We make brass instruments and have no professional trumpet in our range. Dealers ask for a B-flat trumpet with three piston valves, for orchestral and studio players.

1. 1,500 a year. It is a premium instrument: sound, action and finish come before cost.
2. It plays at A = 440 Hz, with room to tune sharper as well as flatter.
3. The first, second and third valves lower the pitch by two, one and three semitones, and serve in the usual combinations. The player corrects low notes while playing. The third slide moves at least 30 mm and can't fall out.
4. The bore is 11.7 mm within 0.1 through valves and valve slides.
5. It takes a standard mouthpiece shank (taper 1:20, 9.7 mm at the tip) to a depth of 24 to 26 mm.
6. The bell is 123 mm across within 1, for usual mutes and cases. Length is at most 550 mm and mass 1.35 kg, without mouthpiece.
7. A button needs at most 3 N, however the trumpet is held, and travels at most 18 mm. Buttons stand at most 30 mm apart. The action is quiet.
8. The left hand holds the valves and works the first and third slides without letting go: grips lie within 70 mm of the nearest valve's axis with the slides in. The right little finger can carry the trumpet.
9. With the bell stopped, it holds 7 kPa in every fingering.
10. Water is let out one-handed. The player strips valves and slides for washing without tools.
11. It withstands wet breath, sweat and a 20 N knock across the bell's rim.
12. We turn, mill, grind, press, spin, bend, braze, solder, plate, polish and lacquer. Suppliers cast, forge, mould, stamp, coil springs and cut soft materials. We have no draw bench, bend only tube of even diameter, and can't form curved port liners.

# The design

## What the numbers ask for

Half-inch tube, 12.7 mm with a 0.5 mm wall, gives the 11.7 mm bore. It slides or is soldered into 14 mm sleeves reamed to 12.75 mm.

The loads are small: 3 N on a button, the trumpet's weight on one finger (11.4 N, or 13 N at the 1.35 kg limit), and 7 kPa inside. The knock at the rim is the worst, because the bell is a long lever. Fit, alignment and straight slides matter more than strength.

## Folding the air path

Air runs through the leadpipe and main slide into valve 3, then through valves 2 and 1, and back through the rear bow to the bell. From receiver to rim this takes 498.5 mm.

The valve loops add 181, 90 and 293 mm. For the third: 2 × 116 mm of slide, 33 mm of crook, 11 mm of knuckles and 17 mm more passage in the piston. The open path is about 1.34 m with the main slide home, mouthpiece included, but in tune it sounds like 345,000 / (2 × 116.5) = 1,480 mm of tube, and the loops go by that. One semitone needs 88 mm, two need 181 mm and three need 280 mm. The third loop is longer because combinations need more. Valves 2 and 3 together need 385 mm and get 383. Valves 1 and 3 need 496 mm and get 474, and all three need 613 mm and get 564, so the player pulls the third slide 11 or 25 mm.

## Choices that shape the trumpet

| Question | Chosen | Alternative | Why it loses |
|---|---|---|---|
| Piston size | 17 mm, passages bent at a knee | 21 mm, with easier passages | fits a 30 mm button pitch, but has 1.5 times the section to move |
| Piston build | bar with milled passages | thin tube with curved liners | lighter, but we can't form the liners |
| Valve spring | above the piston, in a barrel | below the piston | saves 34.5 mm of height, but lies where water collects |
| Third slide | one leg reversed, so an outer tube moves | two inner legs in 68 mm fixed tubes | the ring's foot could start only past the fixed tube, about 80 mm from the valve; the limit is 70 |
| Bell | spun flare on a pressed stem and bow | spun from rim to bow | 433 mm deep on a neck of about 14 mm |

## Three full bores in a 17 mm piston

At rest one passage carries the air straight on. Pressed down 15.5 mm, two others lead it through the loop. Mouths above one another are 15.5 − 11.7 = 3.8 mm apart, but inside, the walls shrink to about 0.8 mm. The stroke can't be much shorter.

Each piston is ground to 16.986 mm h6 in a casing honed to 17 mm H6. Clearance is 0.014 mm at least and about 0.036 mm at most (two bands of 0.011 added). Only this fit and its oil film seal the valve.

An acetal guide stays on the casing's rim while the slotted barrel passes it. Its key fits the rim's one notch and its other tab is too wide for it, so the piston goes in one way only.

The spring has 11 coils of 0.4 mm wire at 8 mm mean diameter: 73,000 × 0.4⁴ / (8 × 8³ × 11) = 0.041 N/mm. It is 58 mm long when free. Compressed 32.5 mm at rest and 48 mm when pressed, it gives 1.3 to 2.0 N. A 41.5 mm spring of 0.5 mm wire would give 1.6 to 3.2 N, too much with the trumpet lying flat, and the button would need 3.9 N upside down. Felt and rubber quiet the two stops.

## Slides for a busy left hand

The first and third slides have 0.05 mm of play on the diameter, to move freely. The main and second have 0.03 mm, to stay set. The main, first and third slides have nickel silver legs in brass, since unlike metals gall less. The second slide's legs are brass, turned in one with their collars. The third slide travels 35 mm until a lug meets a finger screw; 30 mm of leg is still engaged there. Without the screw it comes out.

The ring's far edge is 60 mm from the third valve's axis. The thumb saddle lies nearer to the first.

## Holding a long bell

The bell is tied to the second valve, to the receiver at the bow, and to the main slide's upper tube further forward. That forward brace cuts the free lever at the rim from 322 to 191 mm, so 20 N gives 3.8 N·m there instead of 6.4.

## Materials and processes at 1,500 a year

| Pieces | Material | Process and what it asks |
|---|---|---|
| Flare | brass C260 | spun; rim rolled round a 2 mm wire |
| Bell stem, leadpipe, knuckles, valve crooks | brass C260 | pressed in halves and brazed; each half must leave its die |
| Main crook | brass C260 | bent tube; 25 mm radius and a flat crown for the clamp |
| Sleeves, ferrules, second slide's legs | brass C260 | drawn tube or turned; sleeves and ferrules have a bead between two grooves |
| Other slide legs, pistons | nickel silver | ground; chamfered ends |
| Casings, balusters, caps, barrels, buttons, receiver | brass C360 | turned; thread reliefs |
| Hook, lever, sockets, large brace feet, casing braces | brass CC754S | cast in split dies; holes drilled afterwards |
| Small feet | brass C260 | sheet formed to the tube |
| Stems | aluminium 6061-T6 | turned; light |
| Guides | acetal | moulded |
| Springs | stainless 301 | coiled or bent |
| Pads, felts, cork, inlays | NBR, felt, cork, acetate | die-cut from stock thickness |

The valve crooks turn at 10.5 mm and the knuckles at 8 mm, both less than the tube's own diameter. That is why they are pressed.

No catalogue part is used. Suppliers make the castings, mouldings, springs and soft parts; the mouthpiece is the player's.

## Three heats, in falling order

1. Braze the half-shell seams and the bell at 850 °C.
2. Silver-solder casings, balusters, spacers, knuckles and casing braces into a block at 650 °C, then hone it. Solder each barrel to its piston, then grind the piston.
3. Soft-solder fixed tubes, leadpipe and bell on a jig. Build each slide on its own jig. The tuning braces' rods float in their sockets until the legs run true.
4. Polish and lacquer with the sliding faces masked.
5. Grease and fit the slides, then the stop screw. Turn each guide into its barrel; add spring, stem and felt. Insert the pistons, then fit caps and buttons.

## Check against the brief

The model below still lacks the second slide's catch and a sure hold for the main slide, and both hold up its release.

| Need | Verdict |
|---|---|
| A = 440 Hz with reserve | To be tested. With 95 mm tubes on the main slide, estimates would run from 5 cents sharp to 50 flat with the slide home, depending on mouthpiece and temperature; 50 cents take 1,480 × 0.0293 / 2 = 22 mm from each tube and leg. So the tubes are 68 mm long, 27 mm less, and the legs are shorter by as much. That gives 12 to 70 cents sharp with the slide home, and A = 440 Hz with it pulled 5 to 29 mm of its 53 mm. A prototype has to confirm it |
| Semitones | To be tested. By length, valve 3 alone is about 1,200 × log₂(1,773 / 1,760) = 13 cents low, and 2 with 3 is right within 2. Valves 1 and 2 get 271 of 280 mm, 9 cents sharp, so the first slide is pulled 4.5 mm. The third slide's 35 mm covers the 25 mm pull for all three valves |
| Third slide 30 mm, captive | Met: 35 mm, ended by the screw |
| Bore | Met in tubes and pistons: 11.7 mm. Gaps of 0.2 to 0.5 mm between tube ends, and a pulled slide, expose the 12.75 mm sleeve |
| Shank 24 to 26 mm | Met as drawn: 25 mm. Not shown for production: 1 mm of depth is only 0.05 mm on the diameter, so the receiver's taper needs a tolerance and a gauge to suit |
| Bell, length, mass | Met: 123 mm (122 to 124), 498.5 mm (at most 550), 1.164 kg (at most 1.35) |
| Button force | To be tested. By calculation it is 2.0 N lying flat. The estimated 70 g of moving parts weighs 0.7 N, which helps the finger upright, 2.0 − 0.7 = 1.3 N, and hinders it upside down, 2.0 + 0.7 = 2.7 N. Upright, the spring has 1.3 − 0.7 = 0.6 N to spare at the top of the piston's return. So slender a spring bows against its barrel; the button force with that rubbing, and the piston's return, are to be tested |
| Stroke, button pitch | Met: 15.5 mm of the 18 allowed, and 25.5 mm of 30 |
| Quiet action | To be tested |
| Grips within 70 mm | Met: 60 mm at worst |
| Little finger carries it | Met by calculation: 13 N × 16.4 mm / 4.7 mm³ = about 45 MPa in the hook, whose cast brass yields at about 120 MPa |
| 7 kPa | **Missed unless the second slide is held.** Pressure pushes it with 0.007 × 2 × 127 = 1.8 N against an estimated 0.8 N of grease. That slide needs a catch, released by hand, that holds well over 1.8 N; its form has to be worked out. The first slide's hold, the main slide's when it is pulled 29 mm and only 24 mm of leg is engaged, and piston leakage are to be tested. By the same estimate, grease holds the main slide there with 0.8 × 24 / 11 = 1.7 N, no more than the push, so it may creep out too and needs a closer fit or a lock, still to be worked out |
| Water, washing | Met: a sprung key on the main crook; caps and stop screw turn by hand |
| Breath and sweat | To be tested on the lacquer and sliding fits |
| 20 N knock | To be tested; I estimate under 10 MPa in the soft solder |

Trade-offs I accept:
- Brazed half shells are soft, the leadpipe most of all.
- The second slide engages only 11 mm and can bind if pulled askew.
- A guide moulded 0.1 mm small lets the ports turn further out of line. This stays open until its moulding tolerance is set.
- The gap between mouthpiece and leadpipe is set by hand against a ledge 0.1 mm wide.
- The water key's spring is highly stressed, at an estimated 1,250 MPa when fully open. Its fatigue life has to be worked out before release; more coils would ease it, but need the saddle's ears set wider apart.

design.py (build123d, millimetres) builds the pieces and their assembly, and ends with product, the parts list, where each made piece names the folder of its shop programs. Its other words: bodies: what moves as one, the first standing still; joins: how the copies of a body hold; joints: a tree, each at 0 in the pose drawn; stops: copies that meet at the end of a range; springs: their two ends; order: each copy with the way it comes from, and how far; show: about six seconds of the product at work; stands: false if it is held, hung or bolted down; comes_out: pulls right out; in_place: wound, tied or threaded where it sits; yearly: how many are made in a year; spec: the ratings, loads, sizes and flows of such a product. Part 1 of 2:

FILE: design.py
"""B-flat trumpet with three piston valves, held upright: bell toward +x, leadpipe on the near side."""
from math import atan, atan2, ceil, cos, degrees, hypot, radians, sin, sqrt

from build123d import *


# Tubing: 1/2 inch, sliding in or soldered into reamed sleeves of drawn tube
TUBE_D, WALL, SLEEVE_D = 12.7, 0.5, 14
PLAY, SNUG = 0.05, 0.03  # on the diameter: solder gaps and thrown slides; slides that stay set, and the barrel's seat
BORE, SLEEVE_BORE = TUBE_D - 2 * WALL, TUBE_D + PLAY
LAP, BUTT, END_GAP = 2.5, 0.2, 0.5  # soldered lap on crooks and knuckles, gap to the next tube, room at a leg's free end
LEG_START = LAP + BUTT
BEAD_AT, BEAD_W, GROOVE_W, GROOVE_H = 1.8, 1, 0.8, 0.15
LEAD_IN, LEAD_IN_L = 0.15, 0.5  # chamfer at the mouth of a close fit

# Valve block: heights above the floor
VALVE_PITCH = 25.5
VALVE_X = (-VALVE_PITCH, 0, VALVE_PITCH)
CASING_D, CASING_BORE, CASING_Z = 20, 17, (3.8, 92)
BALUSTER_D, BALUSTER_NECK, BALUSTER_Z, SPIGOT_D = 21.8, 20.4, (84, 128), 19
TOP_THREAD, BOTTOM_THREAD, CAP_PITCH, CAP_DEPTH, RELIEF_W, RELIEF_H = 21, 19, 0.5, 5.5, 1.5, 0.4
BOTTOM_SEAT = 9
BOTTOM_FLOOR = BOTTOM_SEAT - CAP_DEPTH
TOP_CAP_Z, TOP_RIM_D, BOTTOM_RIM_D, RIM_H, DRAIN_D = 134.5, 24, 23.4, 1.6, 4
TOP_RIM_Z, BOTTOM_RIM_Z = BALUSTER_Z[1] + 0.4, BOTTOM_FLOOR - 1
SPACER_D, SPACER_Z = 7, (21, 70.5)

# Pistons, springs, stems and buttons
PISTON_PLAY = 0.014  # least, on the diameter: ground to h6 in a bore honed to H6, and sealed by the oil film alone
STROKE, PISTON_D, PISTON_Z, SKIRT_BORE, SKIRT_DEPTH = 15.5, CASING_BORE - PISTON_PLAY, (29, 89.5), 15.3, 5.5
PISTON_LEAD, CASING_LEAD = 0.65, 0.45  # together they gather a piston that lies against the baluster's wall
KNEES = (  # where the three passages of each piston turn, so that a wall stays between them
    ((1.3, 0.6, 45.4), (-1.9, -1.8, 58), (0.3, 0.4, 70.8)),
    ((0.5, 0.7, 44.3), (1.8, -1.8, 58), (-0.7, -0.1, 70.8)),
    ((-1, 0.4, 44), (-2.4, 2.1, 58.2), (0.9, 1.3, 71.8)))
HOLLOW_D, HOLLOW_COUNT, PASSAGE_WALL, WINDOW_D, DRILL_POINT = 6, 8, 0.8, 8, 118
SEAT_FLAT, SEAT_R, SEAT_DEPTH, MARK_D, MARK_AT, MARK_PITCH, MARK_DEPTH = 5.8, 3.1, 1.5, 1, 6.9, 1.6, 0.5
BARREL_D, BARREL_HEAD_D, BARREL_BORE, BARREL_Z = 11, 12, 9.25, (PISTON_Z[1] - SEAT_DEPTH, 124)
GUIDE_Z, GUIDE_T, GUIDE_D, GUIDE_L = CASING_Z[1], 1.5, 8.8, 18.8
TAB_W, TAB_PLAY, KEY_W, KEY_L, KEY_DROP = (3, 4), 0.15, 2.8, 2.8, 1.5  # the narrow tab carries the key, the wide one lies on the casing's rim
SLOT_Z = (GUIDE_Z, GUIDE_Z + GUIDE_T + STROKE)
SPRING_D, SPRING_WIRE, SPRING_COILS, SPRING_FREE = 8.4, 0.4, 11, 58
PLUG_THREAD, PLUG_PITCH, PLUG_L, COLLAR_D, FELT_T = 10, 0.75, 5, 13, 2
STEM_D, STUD_THREAD, STUD_PITCH, STUD_L, STUD_TAP, STUD_DRILL = 6, 3, 0.5, 5.5, 7, 9
STEM_HOLE = 7.2  # the spring chamber breathes round the stem
BUTTON_D, BUTTON_H, PAD_D, PAD_HOLE, PAD_T, PEARL_D, PEARL_SEAT, PEARL_T = 17, 5.2, 13.5, 5.4, 1.5, 12.7, 13, 1.5
SPRING_Z = (GUIDE_Z + GUIDE_T, BARREL_Z[1] - PLUG_L)
FELT_Z, BUTTON_Z = BALUSTER_Z[1] - FELT_T, TOP_CAP_Z + STROKE + PAD_T

# Centre lines: a length runs straight, (angle, radius) bends to the left
KNUCKLE_R, SHORT_TURN, LONG_TURN, LINK_TURN, SECOND_PORT = 8, 35, 80, 60, 277
SHORT_START, LONG_START, CROOK_PITCH = 9, 12.5, 21
SECOND_LAP, KNUCKLE_BACK = 1.5, 0.25  # the second slide's short laps leave room for its legs; knuckles end short of the piston


def offset_of(start, turn):
    """How far along and beside its slide a knuckle's bend ends, from the valve's axis."""
    a = radians(turn)
    return start * cos(a) + KNUCKLE_R * sin(a), start * sin(a) + KNUCKLE_R * (1 - cos(a))


(SHORT_X, SHORT_Y), (LONG_X, LONG_Y) = offset_of(SHORT_START, SHORT_TURN), offset_of(LONG_START, LONG_TURN)
LINK_START = VALVE_PITCH / 2 / cos(radians(LINK_TURN / 2)) - KNUCKLE_R * sin(radians(LINK_TURN / 2)) / cos(radians(LINK_TURN / 2))
SHORT_KNUCKLE = [SHORT_START, (SHORT_TURN, KNUCKLE_R), LAP]
SECOND_KNUCKLE = [SHORT_START, (SHORT_TURN, KNUCKLE_R), SECOND_LAP]
LONG_KNUCKLE = [LONG_START, (LONG_TURN, KNUCKLE_R), SHORT_X + LAP - LONG_X]
LINK_KNUCKLE = [LINK_START, (LINK_TURN, KNUCKLE_R), LINK_START]
CROOK, SECOND_CROOK = ([lap, (180, CROOK_PITCH / 2), lap] for lap in (LAP, SECOND_LAP))
KNUCKLE_END = VALVE_PITCH + SHORT_X + LAP

# Ports of each casing as (angle from +x, height): the two of the open air path, then the two of the loop
LOW, MID = 41.5, 50.5
HIGH, FIRST_HIGH = LOW + CROOK_PITCH, LOW + sqrt(CROOK_PITCH**2 - (LONG_Y - SHORT_Y) ** 2)
PORTS = (
    ((LINK_TURN / 2, MID), (180 - SHORT_TURN, LOW), (180 + LONG_TURN, LOW), (180 + SHORT_TURN, FIRST_HIGH)),
    ((180 - LINK_TURN / 2, MID), (LINK_TURN / 2, LOW), (SECOND_PORT, LOW), (SECOND_PORT, HIGH)),
    ((-LONG_TURN, MID), (180 - LINK_TURN / 2, LOW), (SHORT_TURN, LOW), (SHORT_TURN, HIGH)),
)
KEY_ANGLES = [ports[3][0] for ports in PORTS]  # each guide's key stands over the highest port

# Valve slides: length from the knuckle's bend to the crook's, and where the sleeves part
FIRST_L, SECOND_L, THIRD_L = 55, 15, 116
FERRULE_L, SECOND_COLLAR_L, THIRD_FERRULE_L, THIRD_FIXED_L = 9.5, 2.3, 18.5, 68
FIRST_TRAVEL, SECOND_TRAVEL = FIRST_L - FERRULE_L - LAP - END_GAP, SECOND_L - SECOND_COLLAR_L - SECOND_LAP - BUTT
SADDLE_X, SADDLE_T, SADDLE_W, SADDLE_EDGE, SADDLE_LEAN, SADDLE_R = -53, 2.5, 5, 1, 21, 11
THUMB_SADDLE = [13.5, (152, SADDLE_R), 21.5]
RING_X, RING_D, RING_BORE, RING_W, RING_EDGE = 71, 29, 24.5, 5, 0.9
KNOB_D, KNOB_L, KNOB_FOOT = 6.3, 6.5, 2.4
STOP_X, STOP_ANGLE, STOP_OUT, STOP_POST_D, LUG_X, LUG_ANGLE, LUG_L = 100.5, 75, 11, 6, 61.5, 135, 7
STOP_THREAD, STOP_PITCH, STOP_PIN_D, STOP_TIP, STOP_NECK, STOP_HEAD_D, STOP_HEAD_L = 4, 0.5, 3.3, 12.5, 5.5, 6.5, 5.5

# Leadpipe and main slide
MAIN_PITCH = 70
LEAD_Y, LEAD_Z = -LONG_Y, MID + MAIN_PITCH
RECEIVER_X, RECEIVER_D, RECEIVER_BEAD = (-176.5, -123), 12, 14.3
SHANK_TIP, SHANK_DEPTH, SHANK_GAP, SHANK_TAPER = 9.7, 25, 3, 1 / 20  # trumpet mouthpiece shank, taper 1:20
ENTRY_X, ENTRY_D = RECEIVER_X[0] + SHANK_DEPTH + SHANK_GAP, 9.7
MAIN_X, MAIN_LAP, MAIN_FERRULE_L, INLET_X = (74, 142), 14, 14, (36, 53)
CORNER_X, CORNER_R, MAIN_TAIL = 159, 25, 8.5
MAIN_CROOK = [MAIN_TAIL, (90, CORNER_R), MAIN_PITCH - 2 * CORNER_R, (90, CORNER_R), MAIN_TAIL]  # flat crown, for the bender's clamp
MAIN_TRAVEL = MAIN_X[1] - MAIN_X[0] - MAIN_LAP - END_GAP
LEAD_SLOPE = (TUBE_D - ENTRY_D) / 2 / (MAIN_X[0] - ENTRY_X)
HOOK_X, HOOK_T, HOOK_W, HOOK_CENTRE, HOOK_R, HOOK_BAND, HOOK_TIP, HOOK_ARC, HOOK_TAIL = 59, 2.5, 6, (-2.5, 14.6), 11.3, 2.3, 66, 248, 22.5

# Braces, each on diamond feet given as (length, width)
FOOT_T, CAST_T, FLANGE_T, ROD_D = 0.6, 1.2, 1, 4
LONG_FOOT, SMALL_FOOT, HOOK_FOOT, BELL_FOOT, BOW_FOOT, KEY_FOOT, BASE = (20, 10), (10, 8), (29, 10), (22, 16), (21, 11), (21, 11), (10.5, 10)
EYE_D, EYE_Z, EYE_H, EYE_EDGE = 6, 3.4, 6.4, 1.2  # the knob on a bell brace's foot, wide enough to take the rod
TUNING_BRACE_X, SOCKET_D, SOCKET_H, SOCKET_DEPTH, BASE_H = (122, 147.5), 5.4, 9, 5, 1.4  # sockets thick enough to cast
BRACE_START = SOCKET_H - SOCKET_DEPTH + END_GAP  # the rod floats in its sockets until the slide runs true
LOWER_BRACE_X, FRONT_BRACE_X, REAR_BRACE_ANGLE, RECEIVER_FOOT_ANGLE = 85, 131, 32, -120
LOWER_BRACE_D, SLIDE_BRACE_D, SLIDE_BRACE_X = 5, 6, (50, 129)  # the third slide's two braces lie behind the main slide's tube
PLATE_Z, PLATE_W = (102, 110, 122.4), 17
SADDLE_FLANGE = (18, 7)  # of the braces from the second casing to leadpipe and bell
CASING_GAP = -LEAD_Y - (ENTRY_D / 2 - LEAD_SLOPE * ENTRY_X) - BALUSTER_D / 2
STOP_HOLE_Z = STOP_OUT - SLEEVE_D / 2 - FOOT_T
THIRD_TRAVEL = STOP_X - LUG_X - (ROD_D + STOP_PIN_D) / 2

# Bell: (x, radius) in the middle of its wall
BOW_D, BOW_X, BELL_Z, BELL_D, MOUTH_X, MOUTH_SLOPE, RIM_WIRE, RIM_CURL = 13, -113, 114, 123, 320.5, 68, 2, 290
STEM = [(BOW_X, 6.85), (0, 7.8), (80, 9.3), (131, 10.7), (180, 12.5), (210, 14)]
FLARE = [STEM[-1], (255, 17.9), (280, 22.8), (300, 31.5), (313, 43.5)]
STEM_SLOPES, FLARE_LAP = (0.006, 0.058), 3  # the flare's neck lies in the stem
BELL_R = {x: r + WALL / 2 for x, r in STEM}
BELL_Y = BALUSTER_D / 2 + CASING_GAP + BELL_R[0]
BOW_R = hypot(BELL_Y - SHORT_Y, BELL_Z - LOW) / 2
BOW_START = -KNUCKLE_END - BUTT
TAIL_L = BOW_START - BOW_X
BOW_FOOT_D = 2 * BELL_R[BOW_X] - 0.1
RIM_R = BELL_D / 2 - WALL - (RIM_WIRE + PLAY) / 2

# Water key: angles round the main crook's lower corner, heights above the crook
NIPPLE_ANGLE, NIPPLE_D, NIPPLE_H, PIVOT_ANGLE, PIVOT_H = 11, 5.5, 2.2, 44, 6.3
DRAIN_HOLE, LIP_D = 3, 4.7  # countersunk, so that a narrow lip beds into the cork
CORK_D, CORK_T, CORK_SQUEEZE, CUP_D, CUP_H, CUP_DEPTH = 8.5, 4, 0.4, 10.8, 3.8, 1.5
ARM_W, PADDLE_W, HUB_D, EAR_D, EAR_NECK, EAR_GAP, EAR_T = 2.8, 8, 5.2, 6.5, 4.2, 9, 1.5
PIVOT_HEAD_D, PIVOT_HEAD_L, SLOT_W = 4.6, 1.6, 1
PIVOT_D, PIVOT_THREAD, PIVOT_PITCH, PIVOT_THREAD_L, TAPPED_EAR_T, HEAD_GAP = 2.8, 2, 0.4, 3.5, 3.7, 0.2  # the screw's shoulder seats on the far ear
KEY_WIRE, KEY_COIL_R, KEY_COIL_PITCH, KEY_WRAP, KEY_BEND_R, KEY_CURL, KEY_LEGS, KEY_LEAN = 0.8, 3.3, 0.82, 901, 1.6, 180, (6.4, 10), 21
KEY_OPEN, KEY_PRELOAD = 24, 29  # degrees; the spring is fitted wound tighter than it is made
KEY_COIL_Z, KEY_COIL_L = (ARM_W + KEY_WIRE) / 2 + 0.1, KEY_COIL_PITCH * KEY_WRAP / 360
HUB_L, PIVOT_SHANK = EAR_GAP - 0.4, HEAD_GAP + EAR_T + EAR_GAP
PIVOT_R = CORNER_R + TUBE_D / 2 + PIVOT_H
CUP_X = -PIVOT_R * sin(radians(PIVOT_ANGLE - NIPPLE_ANGLE))
CORK_Z = PIVOT_R * cos(radians(PIVOT_ANGLE - NIPPLE_ANGLE)) - (CORNER_R + TUBE_D / 2 + NIPPLE_H) + CORK_SQUEEZE - CORK_T

UP = (Align.CENTER, Align.CENTER, Align.MIN)
FLIP = Rot(180, 0, 0)
DRAIN = Pos(MAIN_TAIL, CORNER_R) * Rot(0, 0, NIPPLE_ANGLE) * Pos(0, -CORNER_R) * Rot(90, 0, 0)  # on the main crook's centre line


# ---- Shapes that several pieces share
def outline(*corners):
    """A face through corners (u, v), anticlockwise; (u, v, bulge) is reached by an arc that bulges so far outward."""
    with BuildSketch() as sketch:
        with BuildLine():
            for a, b in zip(corners[-1:] + corners, corners):
                SagittaArc(a[:2], b[:2], -b[2]) if len(b) > 2 else Line(a[:2], b)
        make_face()
    return sketch.sketch


def turned(*corners):
    """The outline (radius, z), turned about z."""
    with BuildPart() as part:
        with BuildSketch(Plane.XZ):
            add(outline(*corners))
        revolve(axis=Axis.Z)
    return part.part


def centre_line(moves):
    here, heading = Vector(), Vector(1, 0)
    with BuildLine() as path:
        for move in moves:
            edge = JernArc(here, heading, move[1], move[0]) if isinstance(move, tuple) else Line(here, here + heading * move)
            here, heading = edge @ 1, edge % 1
    return path.wire()


def bent(moves, d, bore=0):
    """Rod or tube along a centre line that starts at the origin toward +x."""
    with BuildPart() as part:
        with BuildSketch(Plane.YZ):
            Circle(d / 2)
            if bore:
                Circle(bore / 2, mode=Mode.SUBTRACT)
        sweep(path=centre_line(moves))
    return part.part


def straight(d, length, bore=0):
    with BuildPart() as part:
        Cylinder(d / 2, length, align=UP)
        if bore:
            Hole(bore / 2)
    return part.part


def half_shell(moves, keep, casings=()):
    """Half of a crook or knuckle, trimmed to the casings' bores."""
    # Too tight for the tube bender, so two pressed halves are brazed
    with BuildPart() as shell:
        add(bent(moves, TUBE_D, BORE))
        split(bisect_by=Plane.XY, keep=keep)
        for place in casings:
            with Locations(place):
                Cylinder(CASING_BORE / 2 + KNUCKLE_BACK, TUBE_D * 2, mode=Mode.SUBTRACT)
    return shell.part


def sleeve(length, bead=BEAD_AT, d=SLEEVE_D, bore=SLEEVE_BORE):
    """Outer slide tube or ferrule, with a bead between two turned grooves."""
    r, a, b = d / 2, bead - BEAD_W / 2, bead + BEAD_W / 2
    return turned((bore / 2, 0), (r - 0.2, 0), (r, 0.2), (r, a - GROOVE_W), (r, a, -GROOVE_H), (r, b), (r, b + GROOVE_W, -GROOVE_H),
                  (r, length), (bore / 2 + LEAD_IN, length), (bore / 2, length - LEAD_IN_L))


def diamond(length, width):
    hollow = -length / 50
    return outline((length / 2, 0, hollow), (0, width / 2, hollow), (-length / 2, 0, hollow), (0, -width / 2, hollow))


def host(d, grow=0, bend=0, roll=0):
    """The tube under a foot: its crest runs along x through the origin. With bend it curves to the left, or downward if rolled by -90."""
    with BuildPart() as tube:
        with Locations(Pos(0, 0, -d / 2) * Rot(roll, 0, 0) * Pos(0, bend)):
            Torus(bend, d / 2 + grow) if bend else Cylinder(d / 2 + grow, 60, rotation=(0, 90, 0))
    return tube.part


def foot(shape, d, bend=0, roll=0, thickness=FOOT_T):
    """A plate of that outline, formed to a tube."""
    with BuildPart() as plate:
        with BuildSketch():
            add(shape)
        extrude(amount=d / 2, both=True)
        add(host(d, thickness, bend, roll), mode=Mode.INTERSECT)
        add(host(d, 0, bend, roll), mode=Mode.SUBTRACT)
    return plate.part


def sag(d, tube_d):
    """How far the rim of a round end d reaches down a tube's flanks, with a little to spare."""
    return round((tube_d - sqrt(tube_d**2 - d**2)) / 2 + 0.1, 1)


def coped(blank, *tubes):
    """A fitting whose ends are milled to sit on tubes."""
    with BuildPart() as fitting:
        add(blank)
        add(tubes, mode=Mode.SUBTRACT)
    return fitting.part


def boss_on_base(d, height, tube):
    """A round boss on a faceted diamond base that sits on the tube."""
    with BuildPart() as boss:
        for z, width in ((-BASE[1] / 4, BASE[1]), (BASE_H, BASE[1] - 2)):
            with BuildSketch(Plane.XY.offset(z)):
                Polygon((BASE[0] / 2, 0), (0, width / 2), (-BASE[0] / 2, 0), (0, -width / 2), align=None)
        loft(ruled=True)
        Cylinder(d / 2, height, align=UP)
        add(tube, mode=Mode.SUBTRACT)
    return boss.part


def drilled(d, depth):
    """A drilled hole from the origin along +z, with its point."""
    point = d / 2 * cos(radians(DRILL_POINT / 2)) / sin(radians(DRILL_POINT / 2))
    return turned((0, 0), (d / 2, 0), (d / 2, depth), (0, depth + point))


def port(angle, z, x=0):
    return Pos(x, 0, z) * Rot(0, 0, angle)


# ---- Valves, drawn at their heights on the valve's axis
def casing_tube():
    (z0, z1), r, thread, neck = CASING_Z, CASING_D / 2, BOTTOM_THREAD / 2, BOTTOM_SEAT - RELIEF_W
    return turned((CASING_BORE / 2, z0), (thread - 0.4, z0), (thread, z0 + 0.4), (thread, neck), (thread - RELIEF_H, neck), (thread - RELIEF_H, BOTTOM_SEAT), (r, BOTTOM_SEAT),
                  (r, BALUSTER_Z[0]), (SPIGOT_D / 2, BALUSTER_Z[0]), (SPIGOT_D / 2, z1), (CASING_BORE / 2 + CASING_LEAD, z1), (CASING_BORE / 2, z1 - 2 * CASING_LEAD))


def make_casing(valve):
    with BuildPart() as casing:
        add(casing_tube())
        for angle, z in PORTS[valve]:
            with Locations(port(angle, z) * Rot(0, 90, 0)):
                Cylinder(SLEEVE_BORE / 2, CASING_D, align=UP, mode=Mode.SUBTRACT)
        with Locations(port(KEY_ANGLES[valve], GUIDE_Z - KEY_DROP) * Pos(CASING_BORE / 2, 0)):  # one notch, too narrow for the guide's plain tab
            Box(4, KEY_W + TAB_PLAY, 4, align=UP, mode=Mode.SUBTRACT)
    return casing.part


def make_baluster():
    (z0, z1), r, bore, thread = BALUSTER_Z, BALUSTER_D / 2, (SPIGOT_D + PLAY) / 2, TOP_THREAD / 2
    neck = z1 - CAP_DEPTH
    return turned((bore + LEAD_IN, z0), (BALUSTER_NECK / 2, z0), (BALUSTER_NECK / 2, z0 + 4, 0.6), (r, PLATE_Z[0] - 1, 0.15), (r, neck), (thread - RELIEF_H, neck),
                  (thread - RELIEF_H, neck + RELIEF_W), (thread, neck + RELIEF_W), (thread, z1 - 0.4), (thread - 0.4, z1), (bore, z1),
                  (bore, z0 + LEAD_IN_L))


def cap_socket(thread, floor, way):
    """A cap's threaded bore and its relief, from the floor toward the mouth."""
    r, relief = thread / 2, floor + way * RELIEF_W
    corners = [(0, floor), (r + 0.1, floor), (r + 0.1, relief), (r, relief), (r, floor + way * CAP_DEPTH), (0, floor + way * CAP_DEPTH)]
    return turned(*corners[::way])

def make_top_cap():
    floor, skirt, rim = BALUSTER_Z[1], TOP_THREAD / 2 + 0.8, TOP_RIM_D / 2
    mouth, z = floor - CAP_DEPTH + 0.3, TOP_RIM_Z
    with BuildPart() as cap:
        add(turned((0, mouth), (skirt, mouth), (skirt, z - 0.3), (rim - 0.3, z), (rim, z + 0.3), (rim, z + RIM_H - 0.3), (rim - 0.3, z + RIM_H), (rim - 1.5, z + RIM_H),
                   (5.5, z + 3, 0.2), (5.5, TOP_CAP_Z - 2.1), (5.5, TOP_CAP_Z, 0.4), (0, TOP_CAP_Z)))
        add(cap_socket(TOP_THREAD, floor, -1), mode=Mode.SUBTRACT)
        with Locations((0, 0, TOP_CAP_Z)):
            Hole(STEM_HOLE / 2)
    return cap.part


def make_bottom_cap():
    skirt, rim, mouth, z = CASING_D / 2 + 1, BOTTOM_RIM_D / 2, BOTTOM_SEAT, BOTTOM_RIM_Z
    with BuildPart() as cap:
        add(turned((0, 0), (4, 0), (rim - 2, z, -0.2), (rim - 0.3, z), (rim, z + 0.3), (rim, z + RIM_H - 0.3), (rim - 0.3, z + RIM_H), (skirt, z + RIM_H + 0.3),
                   (skirt, mouth - 0.3), (skirt - 0.3, mouth), (0, mouth)))
        add(cap_socket(BOTTOM_THREAD, BOTTOM_FLOOR, 1), mode=Mode.SUBTRACT)
        Hole(DRAIN_D / 2)
    return cap.part

def passages(valve):
    """(mouth, knee, mouth) of three passages. With the piston up, the first joins the open path; with it down, the other two lead through the loop."""
    mid, low, loop_low, loop_high = PORTS[valve]
    lines = []
    for ends, rise, knee in zip(((mid, low), (low, loop_low), (mid, loop_high)), (0, STROKE, STROKE), KNEES[valve]):
        first, second = ((port(angle, z + rise) * Pos(CASING_BORE / 2, 0)).position for angle, z in ends)
        lines.append((first, Vector(knee), second))
    return lines


def window(valve):
    """The two mouths of the middle passage lie so close that the sliver between them is drilled out; the casing's wall closes the gap."""
    first, knee, second = passages(valve)[1]
    way = (first - knee).normalized() + (second - knee).normalized()
    return Plane(knee, z_dir=(way.X, way.Y, 0))


def hollows(valve, way):
    """Floors of the overlapping holes that hollow a piston's top (1) or bottom (-1), each sunk to a wall's thickness from the passages."""
    spots = [knee + (mouth - knee) * k / 20 for first, knee, second in passages(valve) for mouth in (first, second) for k in range(30)]
    reach, ring, floors = BORE / 2 + PASSAGE_WALL, (SKIRT_BORE - HOLLOW_D) / 2 - 0.1, []
    steps = range(1, HOLLOW_COUNT - 1) if way > 0 else range(HOLLOW_COUNT)  # none under the seat's flat
    for at in [Vector(), *(Vector(ring, 0).rotate(Axis.Z, KEY_ANGLES[valve] + (k + 0.5) * 360 / HOLLOW_COUNT) for k in steps)]:
        gaps = [(way * p.Z, max(0, hypot(p.X - at.X, p.Y - at.Y) - HOLLOW_D / 2)) for p in spots]
        floor = max(z + sqrt(reach**2 - gap**2) for z, gap in gaps if gap < reach)
        floors.append(at + Vector(0, 0, way * ceil(2 * floor) / 2))
    return floors


def marks(valve):
    """One, two or three dots keep each piston with its casing."""
    return [port(KEY_ANGLES[valve], PISTON_Z[1]) * Pos(MARK_AT, (k - valve / 2) * MARK_PITCH) * FLIP for k in range(valve + 1)]


def seat_outline(play=0):
    """The barrel's foot and its seat in the piston: the flat sets the slots to the ports."""
    with BuildSketch() as seat:
        Circle((SKIRT_BORE - play) / 2)
        split(bisect_by=Plane.YZ.offset(SEAT_FLAT - play / 2), keep=Keep.BOTTOM)
        fillet(seat.vertices().group_by(Axis.X)[-1], SEAT_R)
    return seat.sketch


def piston_body(d=PISTON_D):
    (z0, z1), r, nose = PISTON_Z, d / 2, PISTON_D / 2 - PISTON_LEAD
    return turned((0, z0 + SKIRT_DEPTH), (SKIRT_BORE / 2, z0 + SKIRT_DEPTH), (SKIRT_BORE / 2, z0), (nose, z0), (r, z0 + 2 * (r - nose)),
                  (r, z1 - 0.3), (r - 0.3, z1), (0, z1))


def make_piston(valve):
    # The shop can't bend or ball out port liners, so the full-bore passages are cut in bar, which is hollowed from both ends
    with BuildPart() as piston:
        add(piston_body())
        for first, knee, second in passages(valve):
            with BuildLine() as line:
                Polyline(2 * first - knee, knee, 2 * second - knee)
            with BuildSketch(Plane(2 * first - knee, z_dir=knee - first)):
                Circle(BORE / 2)
            sweep(path=line.wire(), transition=Transition.ROUND, mode=Mode.SUBTRACT)
        with Locations(window(valve)):
            Cylinder(WINDOW_D / 2, PISTON_D, align=UP, mode=Mode.SUBTRACT)
        with BuildSketch(port(KEY_ANGLES[valve], BARREL_Z[0])):
            add(seat_outline())
        extrude(amount=SEAT_DEPTH, mode=Mode.SUBTRACT)
        for way, end in ((1, Align.MIN), (-1, Align.MAX)):
            with Locations(*hollows(valve, way)):
                Cylinder(HOLLOW_D / 2, 20, align=(Align.CENTER, Align.CENTER, end), mode=Mode.SUBTRACT)
        with Locations(*marks(valve)):
            add(drilled(MARK_D, MARK_DEPTH), mode=Mode.SUBTRACT)
    return piston.part


def barrel_tube(foot_d):
    (z0, z1), r, bore, thread = BARREL_Z, BARREL_D / 2, BARREL_BORE / 2, PLUG_THREAD / 2
    tapped = z1 - PLUG_L - 2
    return turned((bore, z0), (foot_d / 2, z0), (foot_d / 2, PISTON_Z[1]), (r, PISTON_Z[1]), (r, tapped - 2), (BARREL_HEAD_D / 2, tapped),
                  (BARREL_HEAD_D / 2, z1), (thread, z1), (thread, tapped), (bore, tapped))


def make_spring_barrel():
    with BuildPart() as barrel:
        add(barrel_tube(SKIRT_BORE + 1))
        with BuildSketch(Plane.XY.offset(BARREL_Z[0])):
            Circle(SKIRT_BORE)
            add(seat_outline(SNUG), mode=Mode.SUBTRACT)
        extrude(amount=SEAT_DEPTH, mode=Mode.SUBTRACT)
        for side, width in zip((1, -1), TAB_W):  # unequal slots take the guide only one way
            with BuildSketch(Plane.YZ):
                with Locations((0, sum(SLOT_Z) / 2)):
                    SlotCenterToCenter(SLOT_Z[1] - SLOT_Z[0], width + TAB_PLAY, rotation=90)
            extrude(amount=side * BARREL_D, mode=Mode.SUBTRACT)
    return barrel.part


def make_valve_guide():
    """The tabs have round flanks, so that it can be turned flat in the barrel's slots."""
    with BuildPart() as guide:
        for length, width in zip((GUIDE_L / 2 - KEY_L, -GUIDE_L / 2), TAB_W):
            with BuildSketch(Plane.YZ):
                with Locations((0, GUIDE_T / 2)):
                    Circle(width / 2)
                    Rectangle(2 * width, GUIDE_T, mode=Mode.INTERSECT)
            extrude(amount=length)
        Cylinder(GUIDE_D / 2, GUIDE_T, align=UP)
        with Locations((GUIDE_L / 2, 0, -KEY_DROP)):
            Box(KEY_L, KEY_W, KEY_DROP + GUIDE_T, align=(Align.MAX, Align.CENTER, Align.MIN))
        Cylinder(GUIDE_L / 2, 4 * GUIDE_T, mode=Mode.INTERSECT)
    return guide.part


def make_valve_spring():
    return straight(SPRING_D, SPRING_Z[1] - SPRING_Z[0], SPRING_D - 2 * SPRING_WIRE)


def make_stem():
    (z0, seat), plug, collar, r = (SPRING_Z[1], BARREL_Z[1]), PLUG_THREAD / 2, COLLAR_D / 2, STEM_D / 2
    with BuildPart() as stem:
        add(turned((0, z0), (plug - 0.5, z0), (plug, z0 + 0.5), (plug, seat - RELIEF_W), (plug - 0.6, seat - RELIEF_W), (plug - 0.6, seat), (collar, seat),
                   (collar, FELT_Z), (r, FELT_Z), (r, BUTTON_Z - 0.3), (r - 0.3, BUTTON_Z), (0, BUTTON_Z)))
        with Locations(Pos(0, 0, BUTTON_Z) * FLIP):
            add(drilled(STUD_THREAD - STUD_PITCH, STUD_DRILL), mode=Mode.SUBTRACT)
            Cylinder(STUD_THREAD / 2, STUD_TAP, align=UP, mode=Mode.SUBTRACT)
    return stem.part


def make_button():
    r, stud, neck = BUTTON_D / 2, STUD_THREAD / 2, STUD_THREAD / 2 - RELIEF_H
    with BuildPart() as button:
        add(turned((0, -STUD_L), (neck, -STUD_L), (stud, RELIEF_H - STUD_L), (stud, -RELIEF_W), (neck, -RELIEF_W), (neck, 0), (r - 1.3, 0), (r - 0.6, 1.4, 0.1),
                   (r, 2), (r, BUTTON_H - 0.8), (r - 0.8, BUTTON_H, 0.23), (0, BUTTON_H)))
        with Locations((0, 0, BUTTON_H)):
            Hole(PEARL_SEAT / 2, PEARL_T)  # seat of the inlay
    return button.part


def make_inlay():
    return straight(PEARL_D, PEARL_T)  # pearl acetate


def make_button_pad():
    return straight(PAD_D, PAD_T, PAD_HOLE)  # stretched over the stem


def make_valve_felt():
    return straight(COLLAR_D, FELT_T, STEM_D)


def spacer_pin():
    r, end = SPACER_D / 2, VALVE_PITCH / 2 - sqrt(CASING_D**2 - SPACER_D**2) / 2
    return turned((0, -end), (r, -end), (r, -0.8), (r - 0.4, -0.4), (r - 0.4, 0.4, 0.15), (r, 0.8), (r, end), (0, end))


def make_spacer():
    with BuildPart() as spacer:
        add(spacer_pin())
        with Locations((0, 0, VALVE_PITCH / 2), (0, 0, -VALVE_PITCH / 2)):
            Cylinder(CASING_D / 2, CASING_D, rotation=(0, 90, 0), mode=Mode.SUBTRACT)
    return spacer.part


# ---- Knuckles, crooks and tubes
def make_short_knuckle(keep):
    return half_shell(SHORT_KNUCKLE, keep, [Pos()])


def make_second_knuckle(keep):
    return half_shell(SECOND_KNUCKLE, keep, [Pos()])


def make_long_knuckle(keep):
    return half_shell(LONG_KNUCKLE, keep, [Pos()])


def make_link_half():
    return half_shell(LINK_KNUCKLE, Keep.TOP, [Pos(), Pos(centre_line(LINK_KNUCKLE) @ 1)])  # bows to the far side


def make_crook_half(moves=CROOK):
    return half_shell(moves, Keep.TOP)


SLEEVES = {  # length, and the bead's place if it isn't at the end
    "Main outer tube": (MAIN_X[1] - MAIN_X[0],), "Main ferrule": (MAIN_FERRULE_L,), "Inlet ferrule": (INLET_X[1] - INLET_X[0], (INLET_X[1] - INLET_X[0]) / 2),
    "Ferrule": (FERRULE_L,), "First outer tube": (FIRST_L - FERRULE_L,),
    "Second outer tube": (SECOND_L - SECOND_COLLAR_L, SECOND_L - SECOND_COLLAR_L - BEAD_AT),
    "Third fixed ferrule": (THIRD_FERRULE_L,), "Third moving tube": (THIRD_L - THIRD_FERRULE_L,),
    "Third fixed tube": (THIRD_FIXED_L,), "Third moving ferrule": (THIRD_L - THIRD_FIXED_L,)}
LEGS = {  # length and diameter, ground to their tubes
    "Main leg": (MAIN_TRAVEL + CORNER_X - MAIN_TAIL - MAIN_X[1], SLEEVE_BORE - SNUG),
    **{f"{name} leg": (length - LEG_START - LAP - END_GAP, TUBE_D) for name, length in (("First", FIRST_L), ("Third", THIRD_L))}}
INLET_L = MAIN_X[0] + MAIN_LAP - KNUCKLE_END - BUTT


def make_sleeve(name):
    return sleeve(*SLEEVES[name])


def make_leg(name):
    length, d = LEGS[name]
    return turned((BORE / 2, 0), (d / 2, 0), (d / 2, length - LEAD_IN_L), (d / 2 - LEAD_IN, length), (BORE / 2, length))


def make_second_leg():
    """Leg and ferrule in one; the collar takes the crook."""
    r, collar, length = (SLEEVE_BORE - SNUG) / 2, SLEEVE_D / 2, SECOND_COLLAR_L + SECOND_TRAVEL
    return turned((SLEEVE_BORE / 2, 0), (collar - 0.2, 0), (collar, 0.2), (collar, SECOND_COLLAR_L - 0.2), (collar - 0.2, SECOND_COLLAR_L), (r, SECOND_COLLAR_L),
                  (r, length - LEAD_IN_L), (r - LEAD_IN, length), (BORE / 2, length), (BORE / 2, SECOND_LAP), (SLEEVE_BORE / 2, SECOND_LAP))


def make_inlet_tube():
    return straight(TUBE_D, INLET_L, BORE)


def make_bell_ferrule():
    """Takes the knuckle at its beaded end and the wider bow at the other."""
    with BuildPart() as ferrule:
        add(sleeve(FERRULE_L, d=BOW_D + 2, bore=BOW_D + PLAY))
        add(straight(BOW_D + 0.5, LAP, SLEEVE_BORE))
    return ferrule.part


def make_main_crook():
    with BuildPart() as crook:
        add(bent(MAIN_CROOK, TUBE_D, BORE))
        with Locations(DRAIN):
            Cylinder(DRAIN_HOLE / 2, TUBE_D, align=UP, mode=Mode.SUBTRACT)
    return crook.part


def lead_radius(x):
    return ENTRY_D / 2 + LEAD_SLOPE * (x - ENTRY_X)


def lead_cone(grow=0, spare=0):
    """The leadpipe's outside along x, tapered up to its lap in the main outer tube."""
    taper, entry, r = MAIN_X[0] - ENTRY_X, ENTRY_D / 2 + grow, TUBE_D / 2 + grow
    end = taper + MAIN_LAP + spare
    return Rot(0, 90, 0) * turned((0, -spare), (entry - spare * LEAD_SLOPE, -spare), (r, taper), (r, end), (0, end))


def make_leadpipe_half():
    # The shop has no draw bench for tapered tube, so two pressed halves are brazed on a mandrel, seams at the sides
    with BuildPart() as half:
        add(lead_cone())
        add(lead_cone(-WALL), mode=Mode.SUBTRACT)
        split(bisect_by=Plane.XY)
    return half.part


def make_receiver():
    length, step, r, tip = RECEIVER_X[1] - RECEIVER_X[0], ENTRY_X - RECEIVER_X[0], RECEIVER_D / 2, SHANK_TIP / 2
    return turned((tip + SHANK_DEPTH * SHANK_TAPER / 2, 0), (r + 0.1, 0), (RECEIVER_BEAD / 2, 3, 0.25), (r + 0.3, 6.2, 0.2), (r + 0.3, 7.6, 0.25), (r, 8), (r, length),
                  (lead_radius(RECEIVER_X[1]) + PLAY / 2, length), ((ENTRY_D + PLAY) / 2, step), (tip - SHANK_GAP * SHANK_TAPER / 2, step))


# ---- Bell. The shop can neither draw nor bend a tapered tube, so tail, bow and stem are two pressed halves, brazed on a mandrel to the spun flare
def bell_tube(grow, spare=0):
    """Tail, bow and stem in the bow's plane, solid out to grow from the middle of their wall."""
    tail, rows = (BOW_D - WALL) / 2 + grow, [(BOW_START - x, 2 * BOW_R + r + grow) for x, r in STEM]
    with BuildPart() as tube:
        with BuildSketch(Plane.YZ.offset(-spare)):
            Circle(tail)
        extrude(amount=TAIL_L + spare)
        with BuildLine() as bow:
            JernArc((TAIL_L, 0), (1, 0), BOW_R, 180)
        for t, r in ((0, tail), (1, STEM[0][1] + grow)):
            with BuildSketch(Plane(bow.line @ t, x_dir=(0, 1 - 2 * t, 0), z_dir=bow.line % t)):
                Circle(r)
        sweep(path=bow.line, multisection=True)
        with BuildSketch():
            with BuildLine():
                side = Spline(*rows, tangents=[(-1, slope) for slope in STEM_SLOPES])
                mouth = side @ 1 + (side % 1) * spare
                Polyline(*[side @ 1] * bool(spare), mouth, (mouth.X, 2 * BOW_R), (TAIL_L, 2 * BOW_R), side @ 0)
            make_face()
        revolve(axis=Axis((0, 2 * BOW_R, 0), (1, 0, 0)))
    return tube.part


def make_bell_stem(keep):
    with BuildPart() as half:
        add(bell_tube(WALL / 2))
        add(bell_tube(-WALL / 2), mode=Mode.SUBTRACT)
        split(bisect_by=Plane.XY, keep=keep)
    return half.part


def bell_line(curl=RIM_CURL, tail=0):
    """The middle of the flare's wall as (radius, x), curled round the rim wire."""
    way, roll = Vector(sin(radians(MOUTH_SLOPE)), cos(radians(MOUTH_SLOPE))), (RIM_WIRE + PLAY + WALL) / 2
    rim = Vector(RIM_R, MOUTH_X) + Vector(-way.Y, way.X) * roll
    with BuildLine() as line:
        Spline(*[(r, x) for x, r in FLARE], rim, tangents=[(STEM_SLOPES[1], 1), way], tangent_scalars=(1, 1))
        bead = JernArc(rim, way, roll, -curl)
        if tail:
            PolarLine(bead @ 1, tail, direction=bead % 1)
    return line.wire()


def flare_neck():
    """Inside of the flare's neck as (radius, x), from its end up the step."""
    x, r = FLARE[0]
    return [(r - 1.5 * WALL - PLAY / 2 + STEM_SLOPES[1] * run + rise, x + run) for run, rise in ((-FLARE_LAP, 0), (0.3, 0), (1.5, WALL + 0.1))]


def make_bell(curl=RIM_CURL, tail=0):
    end, root, top = flare_neck()
    with BuildPart() as bell:
        with BuildSketch(Plane.XZ):
            trace(bell_line(curl, tail), WALL)
        revolve(axis=Axis.Z)
        split(bisect_by=Plane.XY.offset(FLARE[0][0] + 0.1))
        add(turned(end, (end[0] + WALL / 2, end[1]), (end[0] + WALL, end[1] + 0.8), (root[0] + WALL, root[1] - 0.2), (top[0] + WALL / 2, top[1] - 0.5), top, root))
    return bell.part


def make_rim_wire():
    with BuildPart() as wire:
        Torus(RIM_R, RIM_WIRE / 2)
    return wire.part


# ---- Feet, braces and grips
def plate_outline():
    tip, wide, top = (z - PLATE_Z[1] for z in PLATE_Z)
    return outline((top, ROD_D), (0, PLATE_W / 2, 0.4), (tip, 0, -0.5), (0, -PLATE_W / 2, -0.5), (top, -ROD_D, 0.4))


def hook_foot_outline():
    """A diamond whose tail runs on under the hook's rear leg."""
    with BuildSketch() as plate:
        add(diamond(*HOOK_FOOT))
        Rectangle(HOOK_TAIL, HOOK_T, align=(Align.MAX, Align.CENTER))
    return plate.sketch


FEET = {  # outline, and diameter of the tube under it
    "Long foot": (diamond(*LONG_FOOT), SLEEVE_D), "Small foot": (diamond(*SMALL_FOOT), SLEEVE_D), "Hook foot": (hook_foot_outline(), TUBE_D)}
EYE_FEET = {  # the same, and the radius of that tube's bend
    "Leadpipe foot": (diamond(*LONG_FOOT), SLEEVE_D), "Receiver foot": (diamond(*LONG_FOOT), RECEIVER_D),
    "Bell foot": (diamond(*BELL_FOOT), 2 * BELL_R[FRONT_BRACE_X] + 0.3), "Bow foot": (diamond(*BOW_FOOT), BOW_FOOT_D, BOW_R)}
CASING_BRACES = {  # height, distance from the casing's axis, radius and taper of the tube
    "Leadpipe brace": (LEAD_Z, -LEAD_Y, lead_radius(0) + PLAY / 2, -LEAD_SLOPE), "Bell brace": (BELL_Z, BELL_Y, BELL_R[0] + PLAY, 0.014)}

def make_foot(name):
    return foot(*FEET[name])


def make_brace_socket(hole=True):
    with BuildPart() as socket:
        add(boss_on_base(SOCKET_D, SOCKET_H, host(SLEEVE_D)))
        if hole:
            with Locations((0, 0, SOCKET_H)):
                Hole((ROD_D + PLAY) / 2, SOCKET_DEPTH)
    return socket.part


def eye(name):
    """The middle of a foot's eye, in the foot; its z lies along the instrument."""
    return Plane((0, 0, EYE_Z), z_dir=toward(EYE_SEATS[name].inverse(), (1, 0, 0)))


def make_eye_foot(name, hole=True):
    """A cast flange whose knob is drilled across for a leg of the brace."""
    shape, d, *bend = EYE_FEET[name]
    with BuildPart() as flange:
        with Locations((0, 0, -FLANGE_T)):
            Cylinder(EYE_D / 2, EYE_H + FLANGE_T, align=UP)
        fillet(flange.edges().sort_by(Axis.Z)[-1], EYE_EDGE)
        add(host(d, 0, *bend), mode=Mode.SUBTRACT)
        add(foot(shape, d, *bend, thickness=FLANGE_T))
        if hole:
            with Locations(eye(name)):
                Cylinder((ROD_D + PLAY) / 2, EYE_D + 1, mode=Mode.SUBTRACT)
    return flange.part

def brace_seats(name):
    """Baluster and tube as a casing brace lies between them: the tube along x, on the +y side."""
    _, y, r, slope = CASING_BRACES[name]
    return Solid.make_cylinder(BALUSTER_D / 2, 80, Plane.XY.offset(-40)), Solid.make_cone(r - 30 * slope, r + 30 * slope, 60, Plane((-30, y, 0), z_dir=(1, 0, 0)))


def make_casing_brace(name):
    """One casting: a shield on the second baluster, a flange on the tube, and a solid web wherever both lie."""
    z, y, r, _ = CASING_BRACES[name]
    with BuildSketch() as shield:
        with Locations(Pos(0, PLATE_Z[1] - z) * Rot(0, 0, 90)):
            add(plate_outline())
    with BuildSketch() as flange:
        add(diamond(*LONG_FOOT))
        Rectangle(*SADDLE_FLANGE, mode=Mode.INTERSECT)
    with BuildPart() as brace:
        for shape, skin in ((shield.sketch & flange.sketch, None), (shield.sketch, Solid.make_cylinder(BALUSTER_D / 2 + FLANGE_T, 80, Plane.XY.offset(-40))),
                            (flange.sketch, Solid.make_cylinder(r + FLANGE_T + 0.1, 60, Plane((-30, y, 0), z_dir=(1, 0, 0))))):
            with BuildPart():
                with BuildSketch(Plane.XZ):
                    add(shape)
                extrude(amount=-y)
                if skin:
                    add(skin, mode=Mode.INTERSECT)
        add(brace_seats(name), mode=Mode.SUBTRACT)
    return brace.part


FOOT_D = SLEEVE_D + 2 * FOOT_T
PINS = {  # diameter, length from seat to seat, diameter of the seats, and the number of coped ends
    "Lower brace": (LOWER_BRACE_D, hypot(SHORT_Y - LEAD_Y, MID - LOW) - FOOT_D, FOOT_D, 2),
    "Slide brace": (SLIDE_BRACE_D, CROOK_PITCH - SLEEVE_D, SLEEVE_D, 2), "Stop lug": (ROD_D, LUG_L, FOOT_D, 1)}
TUNING_BRACE_L = MAIN_PITCH - SLEEVE_D - 2 * BRACE_START


def pin_blank(name):
    d, length, seat, ends = PINS[name]
    return Pos(0, 0, -sag(d, seat)) * straight(d, length + ends * sag(d, seat))


def make_pin(name):
    _, length, seat, ends = PINS[name]
    return coped(pin_blank(name), *[host(seat), Pos(0, 0, length) * FLIP * host(seat)][:ends])


def make_tuning_brace():
    return straight(ROD_D, TUNING_BRACE_L)


def brace_line(span):
    return [EYE_D + 0.2, (180, span / 2), EYE_D + 0.2]


def make_bow_brace(span):
    return bent(brace_line(span), ROD_D)


def make_finger_hook():
    """A rounded band on an openwork web."""
    middle = HOOK_R + HOOK_BAND / 2
    tip = Plane.XZ.location * Pos(HOOK_CENTRE) * Rot(0, 0, HOOK_TIP)
    with BuildPart() as hook:
        with BuildSketch(Plane.XZ):
            add(outline((-HOOK_TAIL, 0), (2.3 - HOOK_TAIL, 0), (-18, 4.6), (-12.5, 4.6, -0.3), (-10, 0), (14, 0), (6.3, 6), HOOK_CENTRE, (-14.5, 20)))
            with Locations(HOOK_CENTRE):
                Circle(middle, mode=Mode.SUBTRACT)
            add(outline((-17.2, 6.6), (-14, 6.6), (-15.6, 10.4)), mode=Mode.SUBTRACT)
            add(outline((4.5, 1.1), (9.7, 1.1), (7, 3.3)), mode=Mode.SUBTRACT)
        extrude(amount=HOOK_T / 2, both=True)
        with BuildSketch(Plane(tip * Rot(90, 0, 0))):
            with Locations((middle, 0)):
                RectangleRounded(HOOK_BAND, HOOK_W, 0.9)
        revolve(axis=tip.z_axis, revolution_arc=HOOK_ARC)
        fillet(hook.faces().filter_by(GeomType.PLANE).sort_by(Axis.Z)[-1].edges(), 0.7)
    return hook.part


def make_thumb_saddle():
    with BuildPart() as saddle:
        with BuildSketch(Plane.YZ):
            RectangleRounded(SADDLE_T, SADDLE_W, SADDLE_EDGE)
        sweep(path=centre_line(THUMB_SADDLE))
    return saddle.part


def make_finger_ring():
    with BuildPart() as ring:
        add(straight(RING_D, RING_W, RING_BORE))
        fillet(ring.edges().filter_by(GeomType.CIRCLE), RING_EDGE)
    return ring.part


def pull_knob_blank():
    r, base = KNOB_D / 2, -sag(2 * KNOB_FOOT, TUBE_D)
    return turned((0, base), (KNOB_FOOT, base), (KNOB_FOOT, 0.6), (KNOB_FOOT, 4, -0.6), (r, 4.8), (r, KNOB_L - 0.7), (r - 0.7, KNOB_L, 0.2), (0, KNOB_L))


def make_pull_knob():
    return coped(pull_knob_blank(), host(TUBE_D, 0, CROOK_PITCH / 2))


def stop_post_blank():
    r, base, top = STOP_POST_D / 2, -sag(STOP_POST_D, FOOT_D), STOP_HOLE_Z + STOP_POST_D / 2 + 0.5
    return turned((0, base), (r, base), (r, top - 1), (r - 1, top, 0.29), (0, top))


def make_stop_post():
    with BuildPart() as post:
        add(coped(stop_post_blank(), host(FOOT_D)))
        with Locations(Pos(0, 0, STOP_HOLE_Z) * Rot(90, 0, 0)):
            Hole(STOP_THREAD / 2)
    return post.part


def make_stop_screw():
    r, pin, head, seat, end = STOP_THREAD / 2, STOP_PIN_D / 2, STOP_HEAD_D / 2, -STOP_POST_D / 2, -STOP_NECK - STOP_HEAD_L
    return turned((0, end), (head - 0.6, end), (head, end + 0.6), (head, -STOP_NECK - 0.4), (head - 0.4, -STOP_NECK), (r + 0.4, -STOP_NECK), (r + 0.4, seat),
                  (pin, seat), (pin, seat + RELIEF_W), (r, seat + RELIEF_W), (r, -seat), (pin, 0.4 - seat), (pin, STOP_TIP), (0, STOP_TIP))


# ---- Water key
def key_host(grow=0):
    return host(TUBE_D, grow, CORNER_R, -90)


def make_drain_nipple(hole=True):
    with BuildPart() as nipple:
        add(boss_on_base(NIPPLE_D, NIPPLE_H, key_host()))
        if hole:
            with Locations((0, 0, NIPPLE_H)):
                CounterSinkHole(DRAIN_HOLE / 2, LIP_D / 2, counter_sink_angle=90)
    return nipple.part


def make_key_saddle(holes=True):
    side = EAR_GAP / 2 + EAR_T
    with BuildSketch() as base:  # blunt tips, so that the casting fills
        add(diamond(*KEY_FOOT))
        Rectangle(KEY_FOOT[0] - 3.5, KEY_FOOT[1] - 1, mode=Mode.INTERSECT)
    with BuildPart() as saddle:
        with BuildSketch(Plane.XZ):
            with Locations((0, PIVOT_H)):
                Rectangle(EAR_NECK, PIVOT_H + 2.7, align=(Align.CENTER, Align.MAX))
                Circle(EAR_D / 2)
        extrude(amount=side, both=True)
        with Locations(Pos(0, EAR_GAP / 2, PIVOT_H) * Rot(-90, 0, 0)):
            Cylinder(EAR_D / 2, TAPPED_EAR_T, align=UP)
        with Locations((0, 0, CAST_T + 0.1)):
            Box(2 * EAR_D, EAR_GAP, 2 * PIVOT_H, align=UP, mode=Mode.SUBTRACT)
        add(key_host(), mode=Mode.SUBTRACT)
        add(foot(base.sketch, TUBE_D, CORNER_R, -90, CAST_T))
        if holes:
            for way, d in ((90, PIVOT_D + PLAY), (-90, PIVOT_THREAD)):
                with Locations(Pos(0, 0, PIVOT_H) * Rot(way, 0, 0)):
                    Cylinder(d / 2, EAR_GAP, align=UP, mode=Mode.SUBTRACT)
    return saddle.part


def make_key_lever(holes=True):
    """Pivot along y at the origin, the cup opening toward +z."""
    rim, r = CORK_Z + CUP_DEPTH, CUP_D / 2
    side = outline((CUP_X + r - 1, rim - CUP_H + 0.2), (2.4, -2.2, 1.1), (19, 15, 1), (17.4, 16.2, 0.9), (0.5, 0.4, -1), (CUP_X + r - 1, rim - 0.5, -0.9))
    with BuildPart() as lever:
        with BuildSketch(Plane.XZ):
            add(side)
        extrude(amount=PADDLE_W / 2, both=True)
        with BuildSketch():
            Rectangle(-2 * CUP_X, ARM_W)
            with Locations((15, 0)):
                Ellipse(4.4, PADDLE_W / 2 - 0.1)
        extrude(amount=20, both=True, mode=Mode.INTERSECT)
        Cylinder(HUB_D / 2, HUB_L, rotation=(90, 0, 0))
        with Locations((CUP_X, 0, rim)):
            add(turned((0, -CUP_H), (r - 1.5, -CUP_H), (r, 1.5 - CUP_H, 0.44), (r, 0), (0, 0)))
            Hole(CORK_D / 2 + PLAY, CUP_DEPTH)
        if holes:
            Cylinder((PIVOT_D + PLAY) / 2, EAR_GAP, rotation=(90, 0, 0), mode=Mode.SUBTRACT)
    return lever.part


def make_key_cork():
    return straight(CORK_D, CORK_T)


def key_screw_blank():
    r, thread, head, step, end = PIVOT_D / 2, PIVOT_THREAD / 2, PIVOT_HEAD_D / 2, -PIVOT_SHANK, -PIVOT_SHANK - PIVOT_THREAD_L
    root = thread - 0.25
    return turned((0, end), (root, end), (thread, end + 0.25), (thread, step - 1), (root, step - 1), (root, step), (r - LEAD_IN, step), (r, step + LEAD_IN_L),
                  (r, 0), (head, 0), (head, PIVOT_HEAD_L), (0, PIVOT_HEAD_L))


def make_key_screw():
    with BuildPart() as screw:
        add(key_screw_blank())
        with Locations((0, 0, PIVOT_HEAD_L / 2)):
            Box(2 * PIVOT_HEAD_D, SLOT_W, PIVOT_HEAD_L, align=UP, mode=Mode.SUBTRACT)
    return screw.part


def key_spring_line():
    """Half of the double torsion spring: from the curl that bears on the saddle, round the hub (along z), to the middle of the bridge under the handle."""
    with BuildLine() as line:
        coil = Helix(KEY_COIL_PITCH, KEY_COIL_L, KEY_COIL_R)
        foot_leg = Line(coil @ 0 - Vector(0, KEY_LEGS[0]), coil @ 0)
        JernArc(foot_leg @ 0, (0, -1), KEY_BEND_R, -KEY_CURL)
        way = Vector(0, 1).rotate(Axis.Z, KEY_WRAP)
        hand_leg = Line(coil @ 1, coil @ 1 + way * KEY_LEGS[1])
        elbow = TangentArc(hand_leg @ 1, hand_leg @ 1 + (way - Vector(0, 0, 1)) * KEY_BEND_R, tangent=way)
        Line(elbow @ 1, elbow @ 1 - Vector(0, 0, KEY_COIL_Z + KEY_COIL_L - KEY_BEND_R))
    return Pos(0, 0, KEY_COIL_Z) * line.wire()


def make_key_spring():
    path = key_spring_line()
    with BuildPart() as spring:
        with BuildSketch(Plane(path @ 0, z_dir=path % 0)):
            Circle(KEY_WIRE / 2)
        sweep(path=path)
        mirror(about=Plane.XY)
    return spring.part


# ---- Places
def toward(place, way=(0, 0, 1)):
    return (place * Pos(way)).position - place.position


def along_x(x, y, z, way=1):
    return Pos(x, y, z) * Rot(0, 90 * way, 0)


def on_tube(x, y, z, radius, angle=0, slope=0):
    """On a tube along x, so many degrees from its top toward the near side."""
    return Pos(x, y, z) * Rot(angle, 0, 0) * Pos(0, 0, radius) * Rot(0, -degrees(atan(slope)), 0)


def across(start, end, way):
    """Origin at start, x along way, y toward end: where a crook lies."""
    return Location(Plane(start, x_dir=way, z_dir=Vector(way).cross(Vector(end) - Vector(start))))


def knuckle(valve, number, turn):
    """A knuckle in a port, turning left (1) or right (-1)."""
    return port(*PORTS[valve][number], VALVE_X[valve]) * Rot(90 - 90 * turn, 0, 0)


def slide(lower, upper, moves):
    """Origin on the lower tube, level with the end of the upper knuckle's bend, x along the slide, y toward the upper tube."""
    start, end = (place * (centre_line(line) ^ 1) for place, line in zip((lower, upper), moves))
    return across(start.position, end.position, start.z_axis.direction) * Pos(-moves[1][-1], 0)


def in_slide(frame, upper, x, way=1):
    return frame * along_x(x, upper * CROOK_PITCH, 0, way)


def crook_halves(frame, length, lap=LAP):
    return [frame * Pos(length - lap, 0), frame * Pos(length - lap, CROOK_PITCH) * FLIP]


SHORTS = [knuckle(0, 3, -1), knuckle(2, 2, -1), knuckle(2, 3, -1), knuckle(0, 1, 1)]
SECONDS = [knuckle(1, 2, -1), knuckle(1, 3, -1)]
LONGS = [knuckle(0, 2, -1), knuckle(2, 0, 1)]
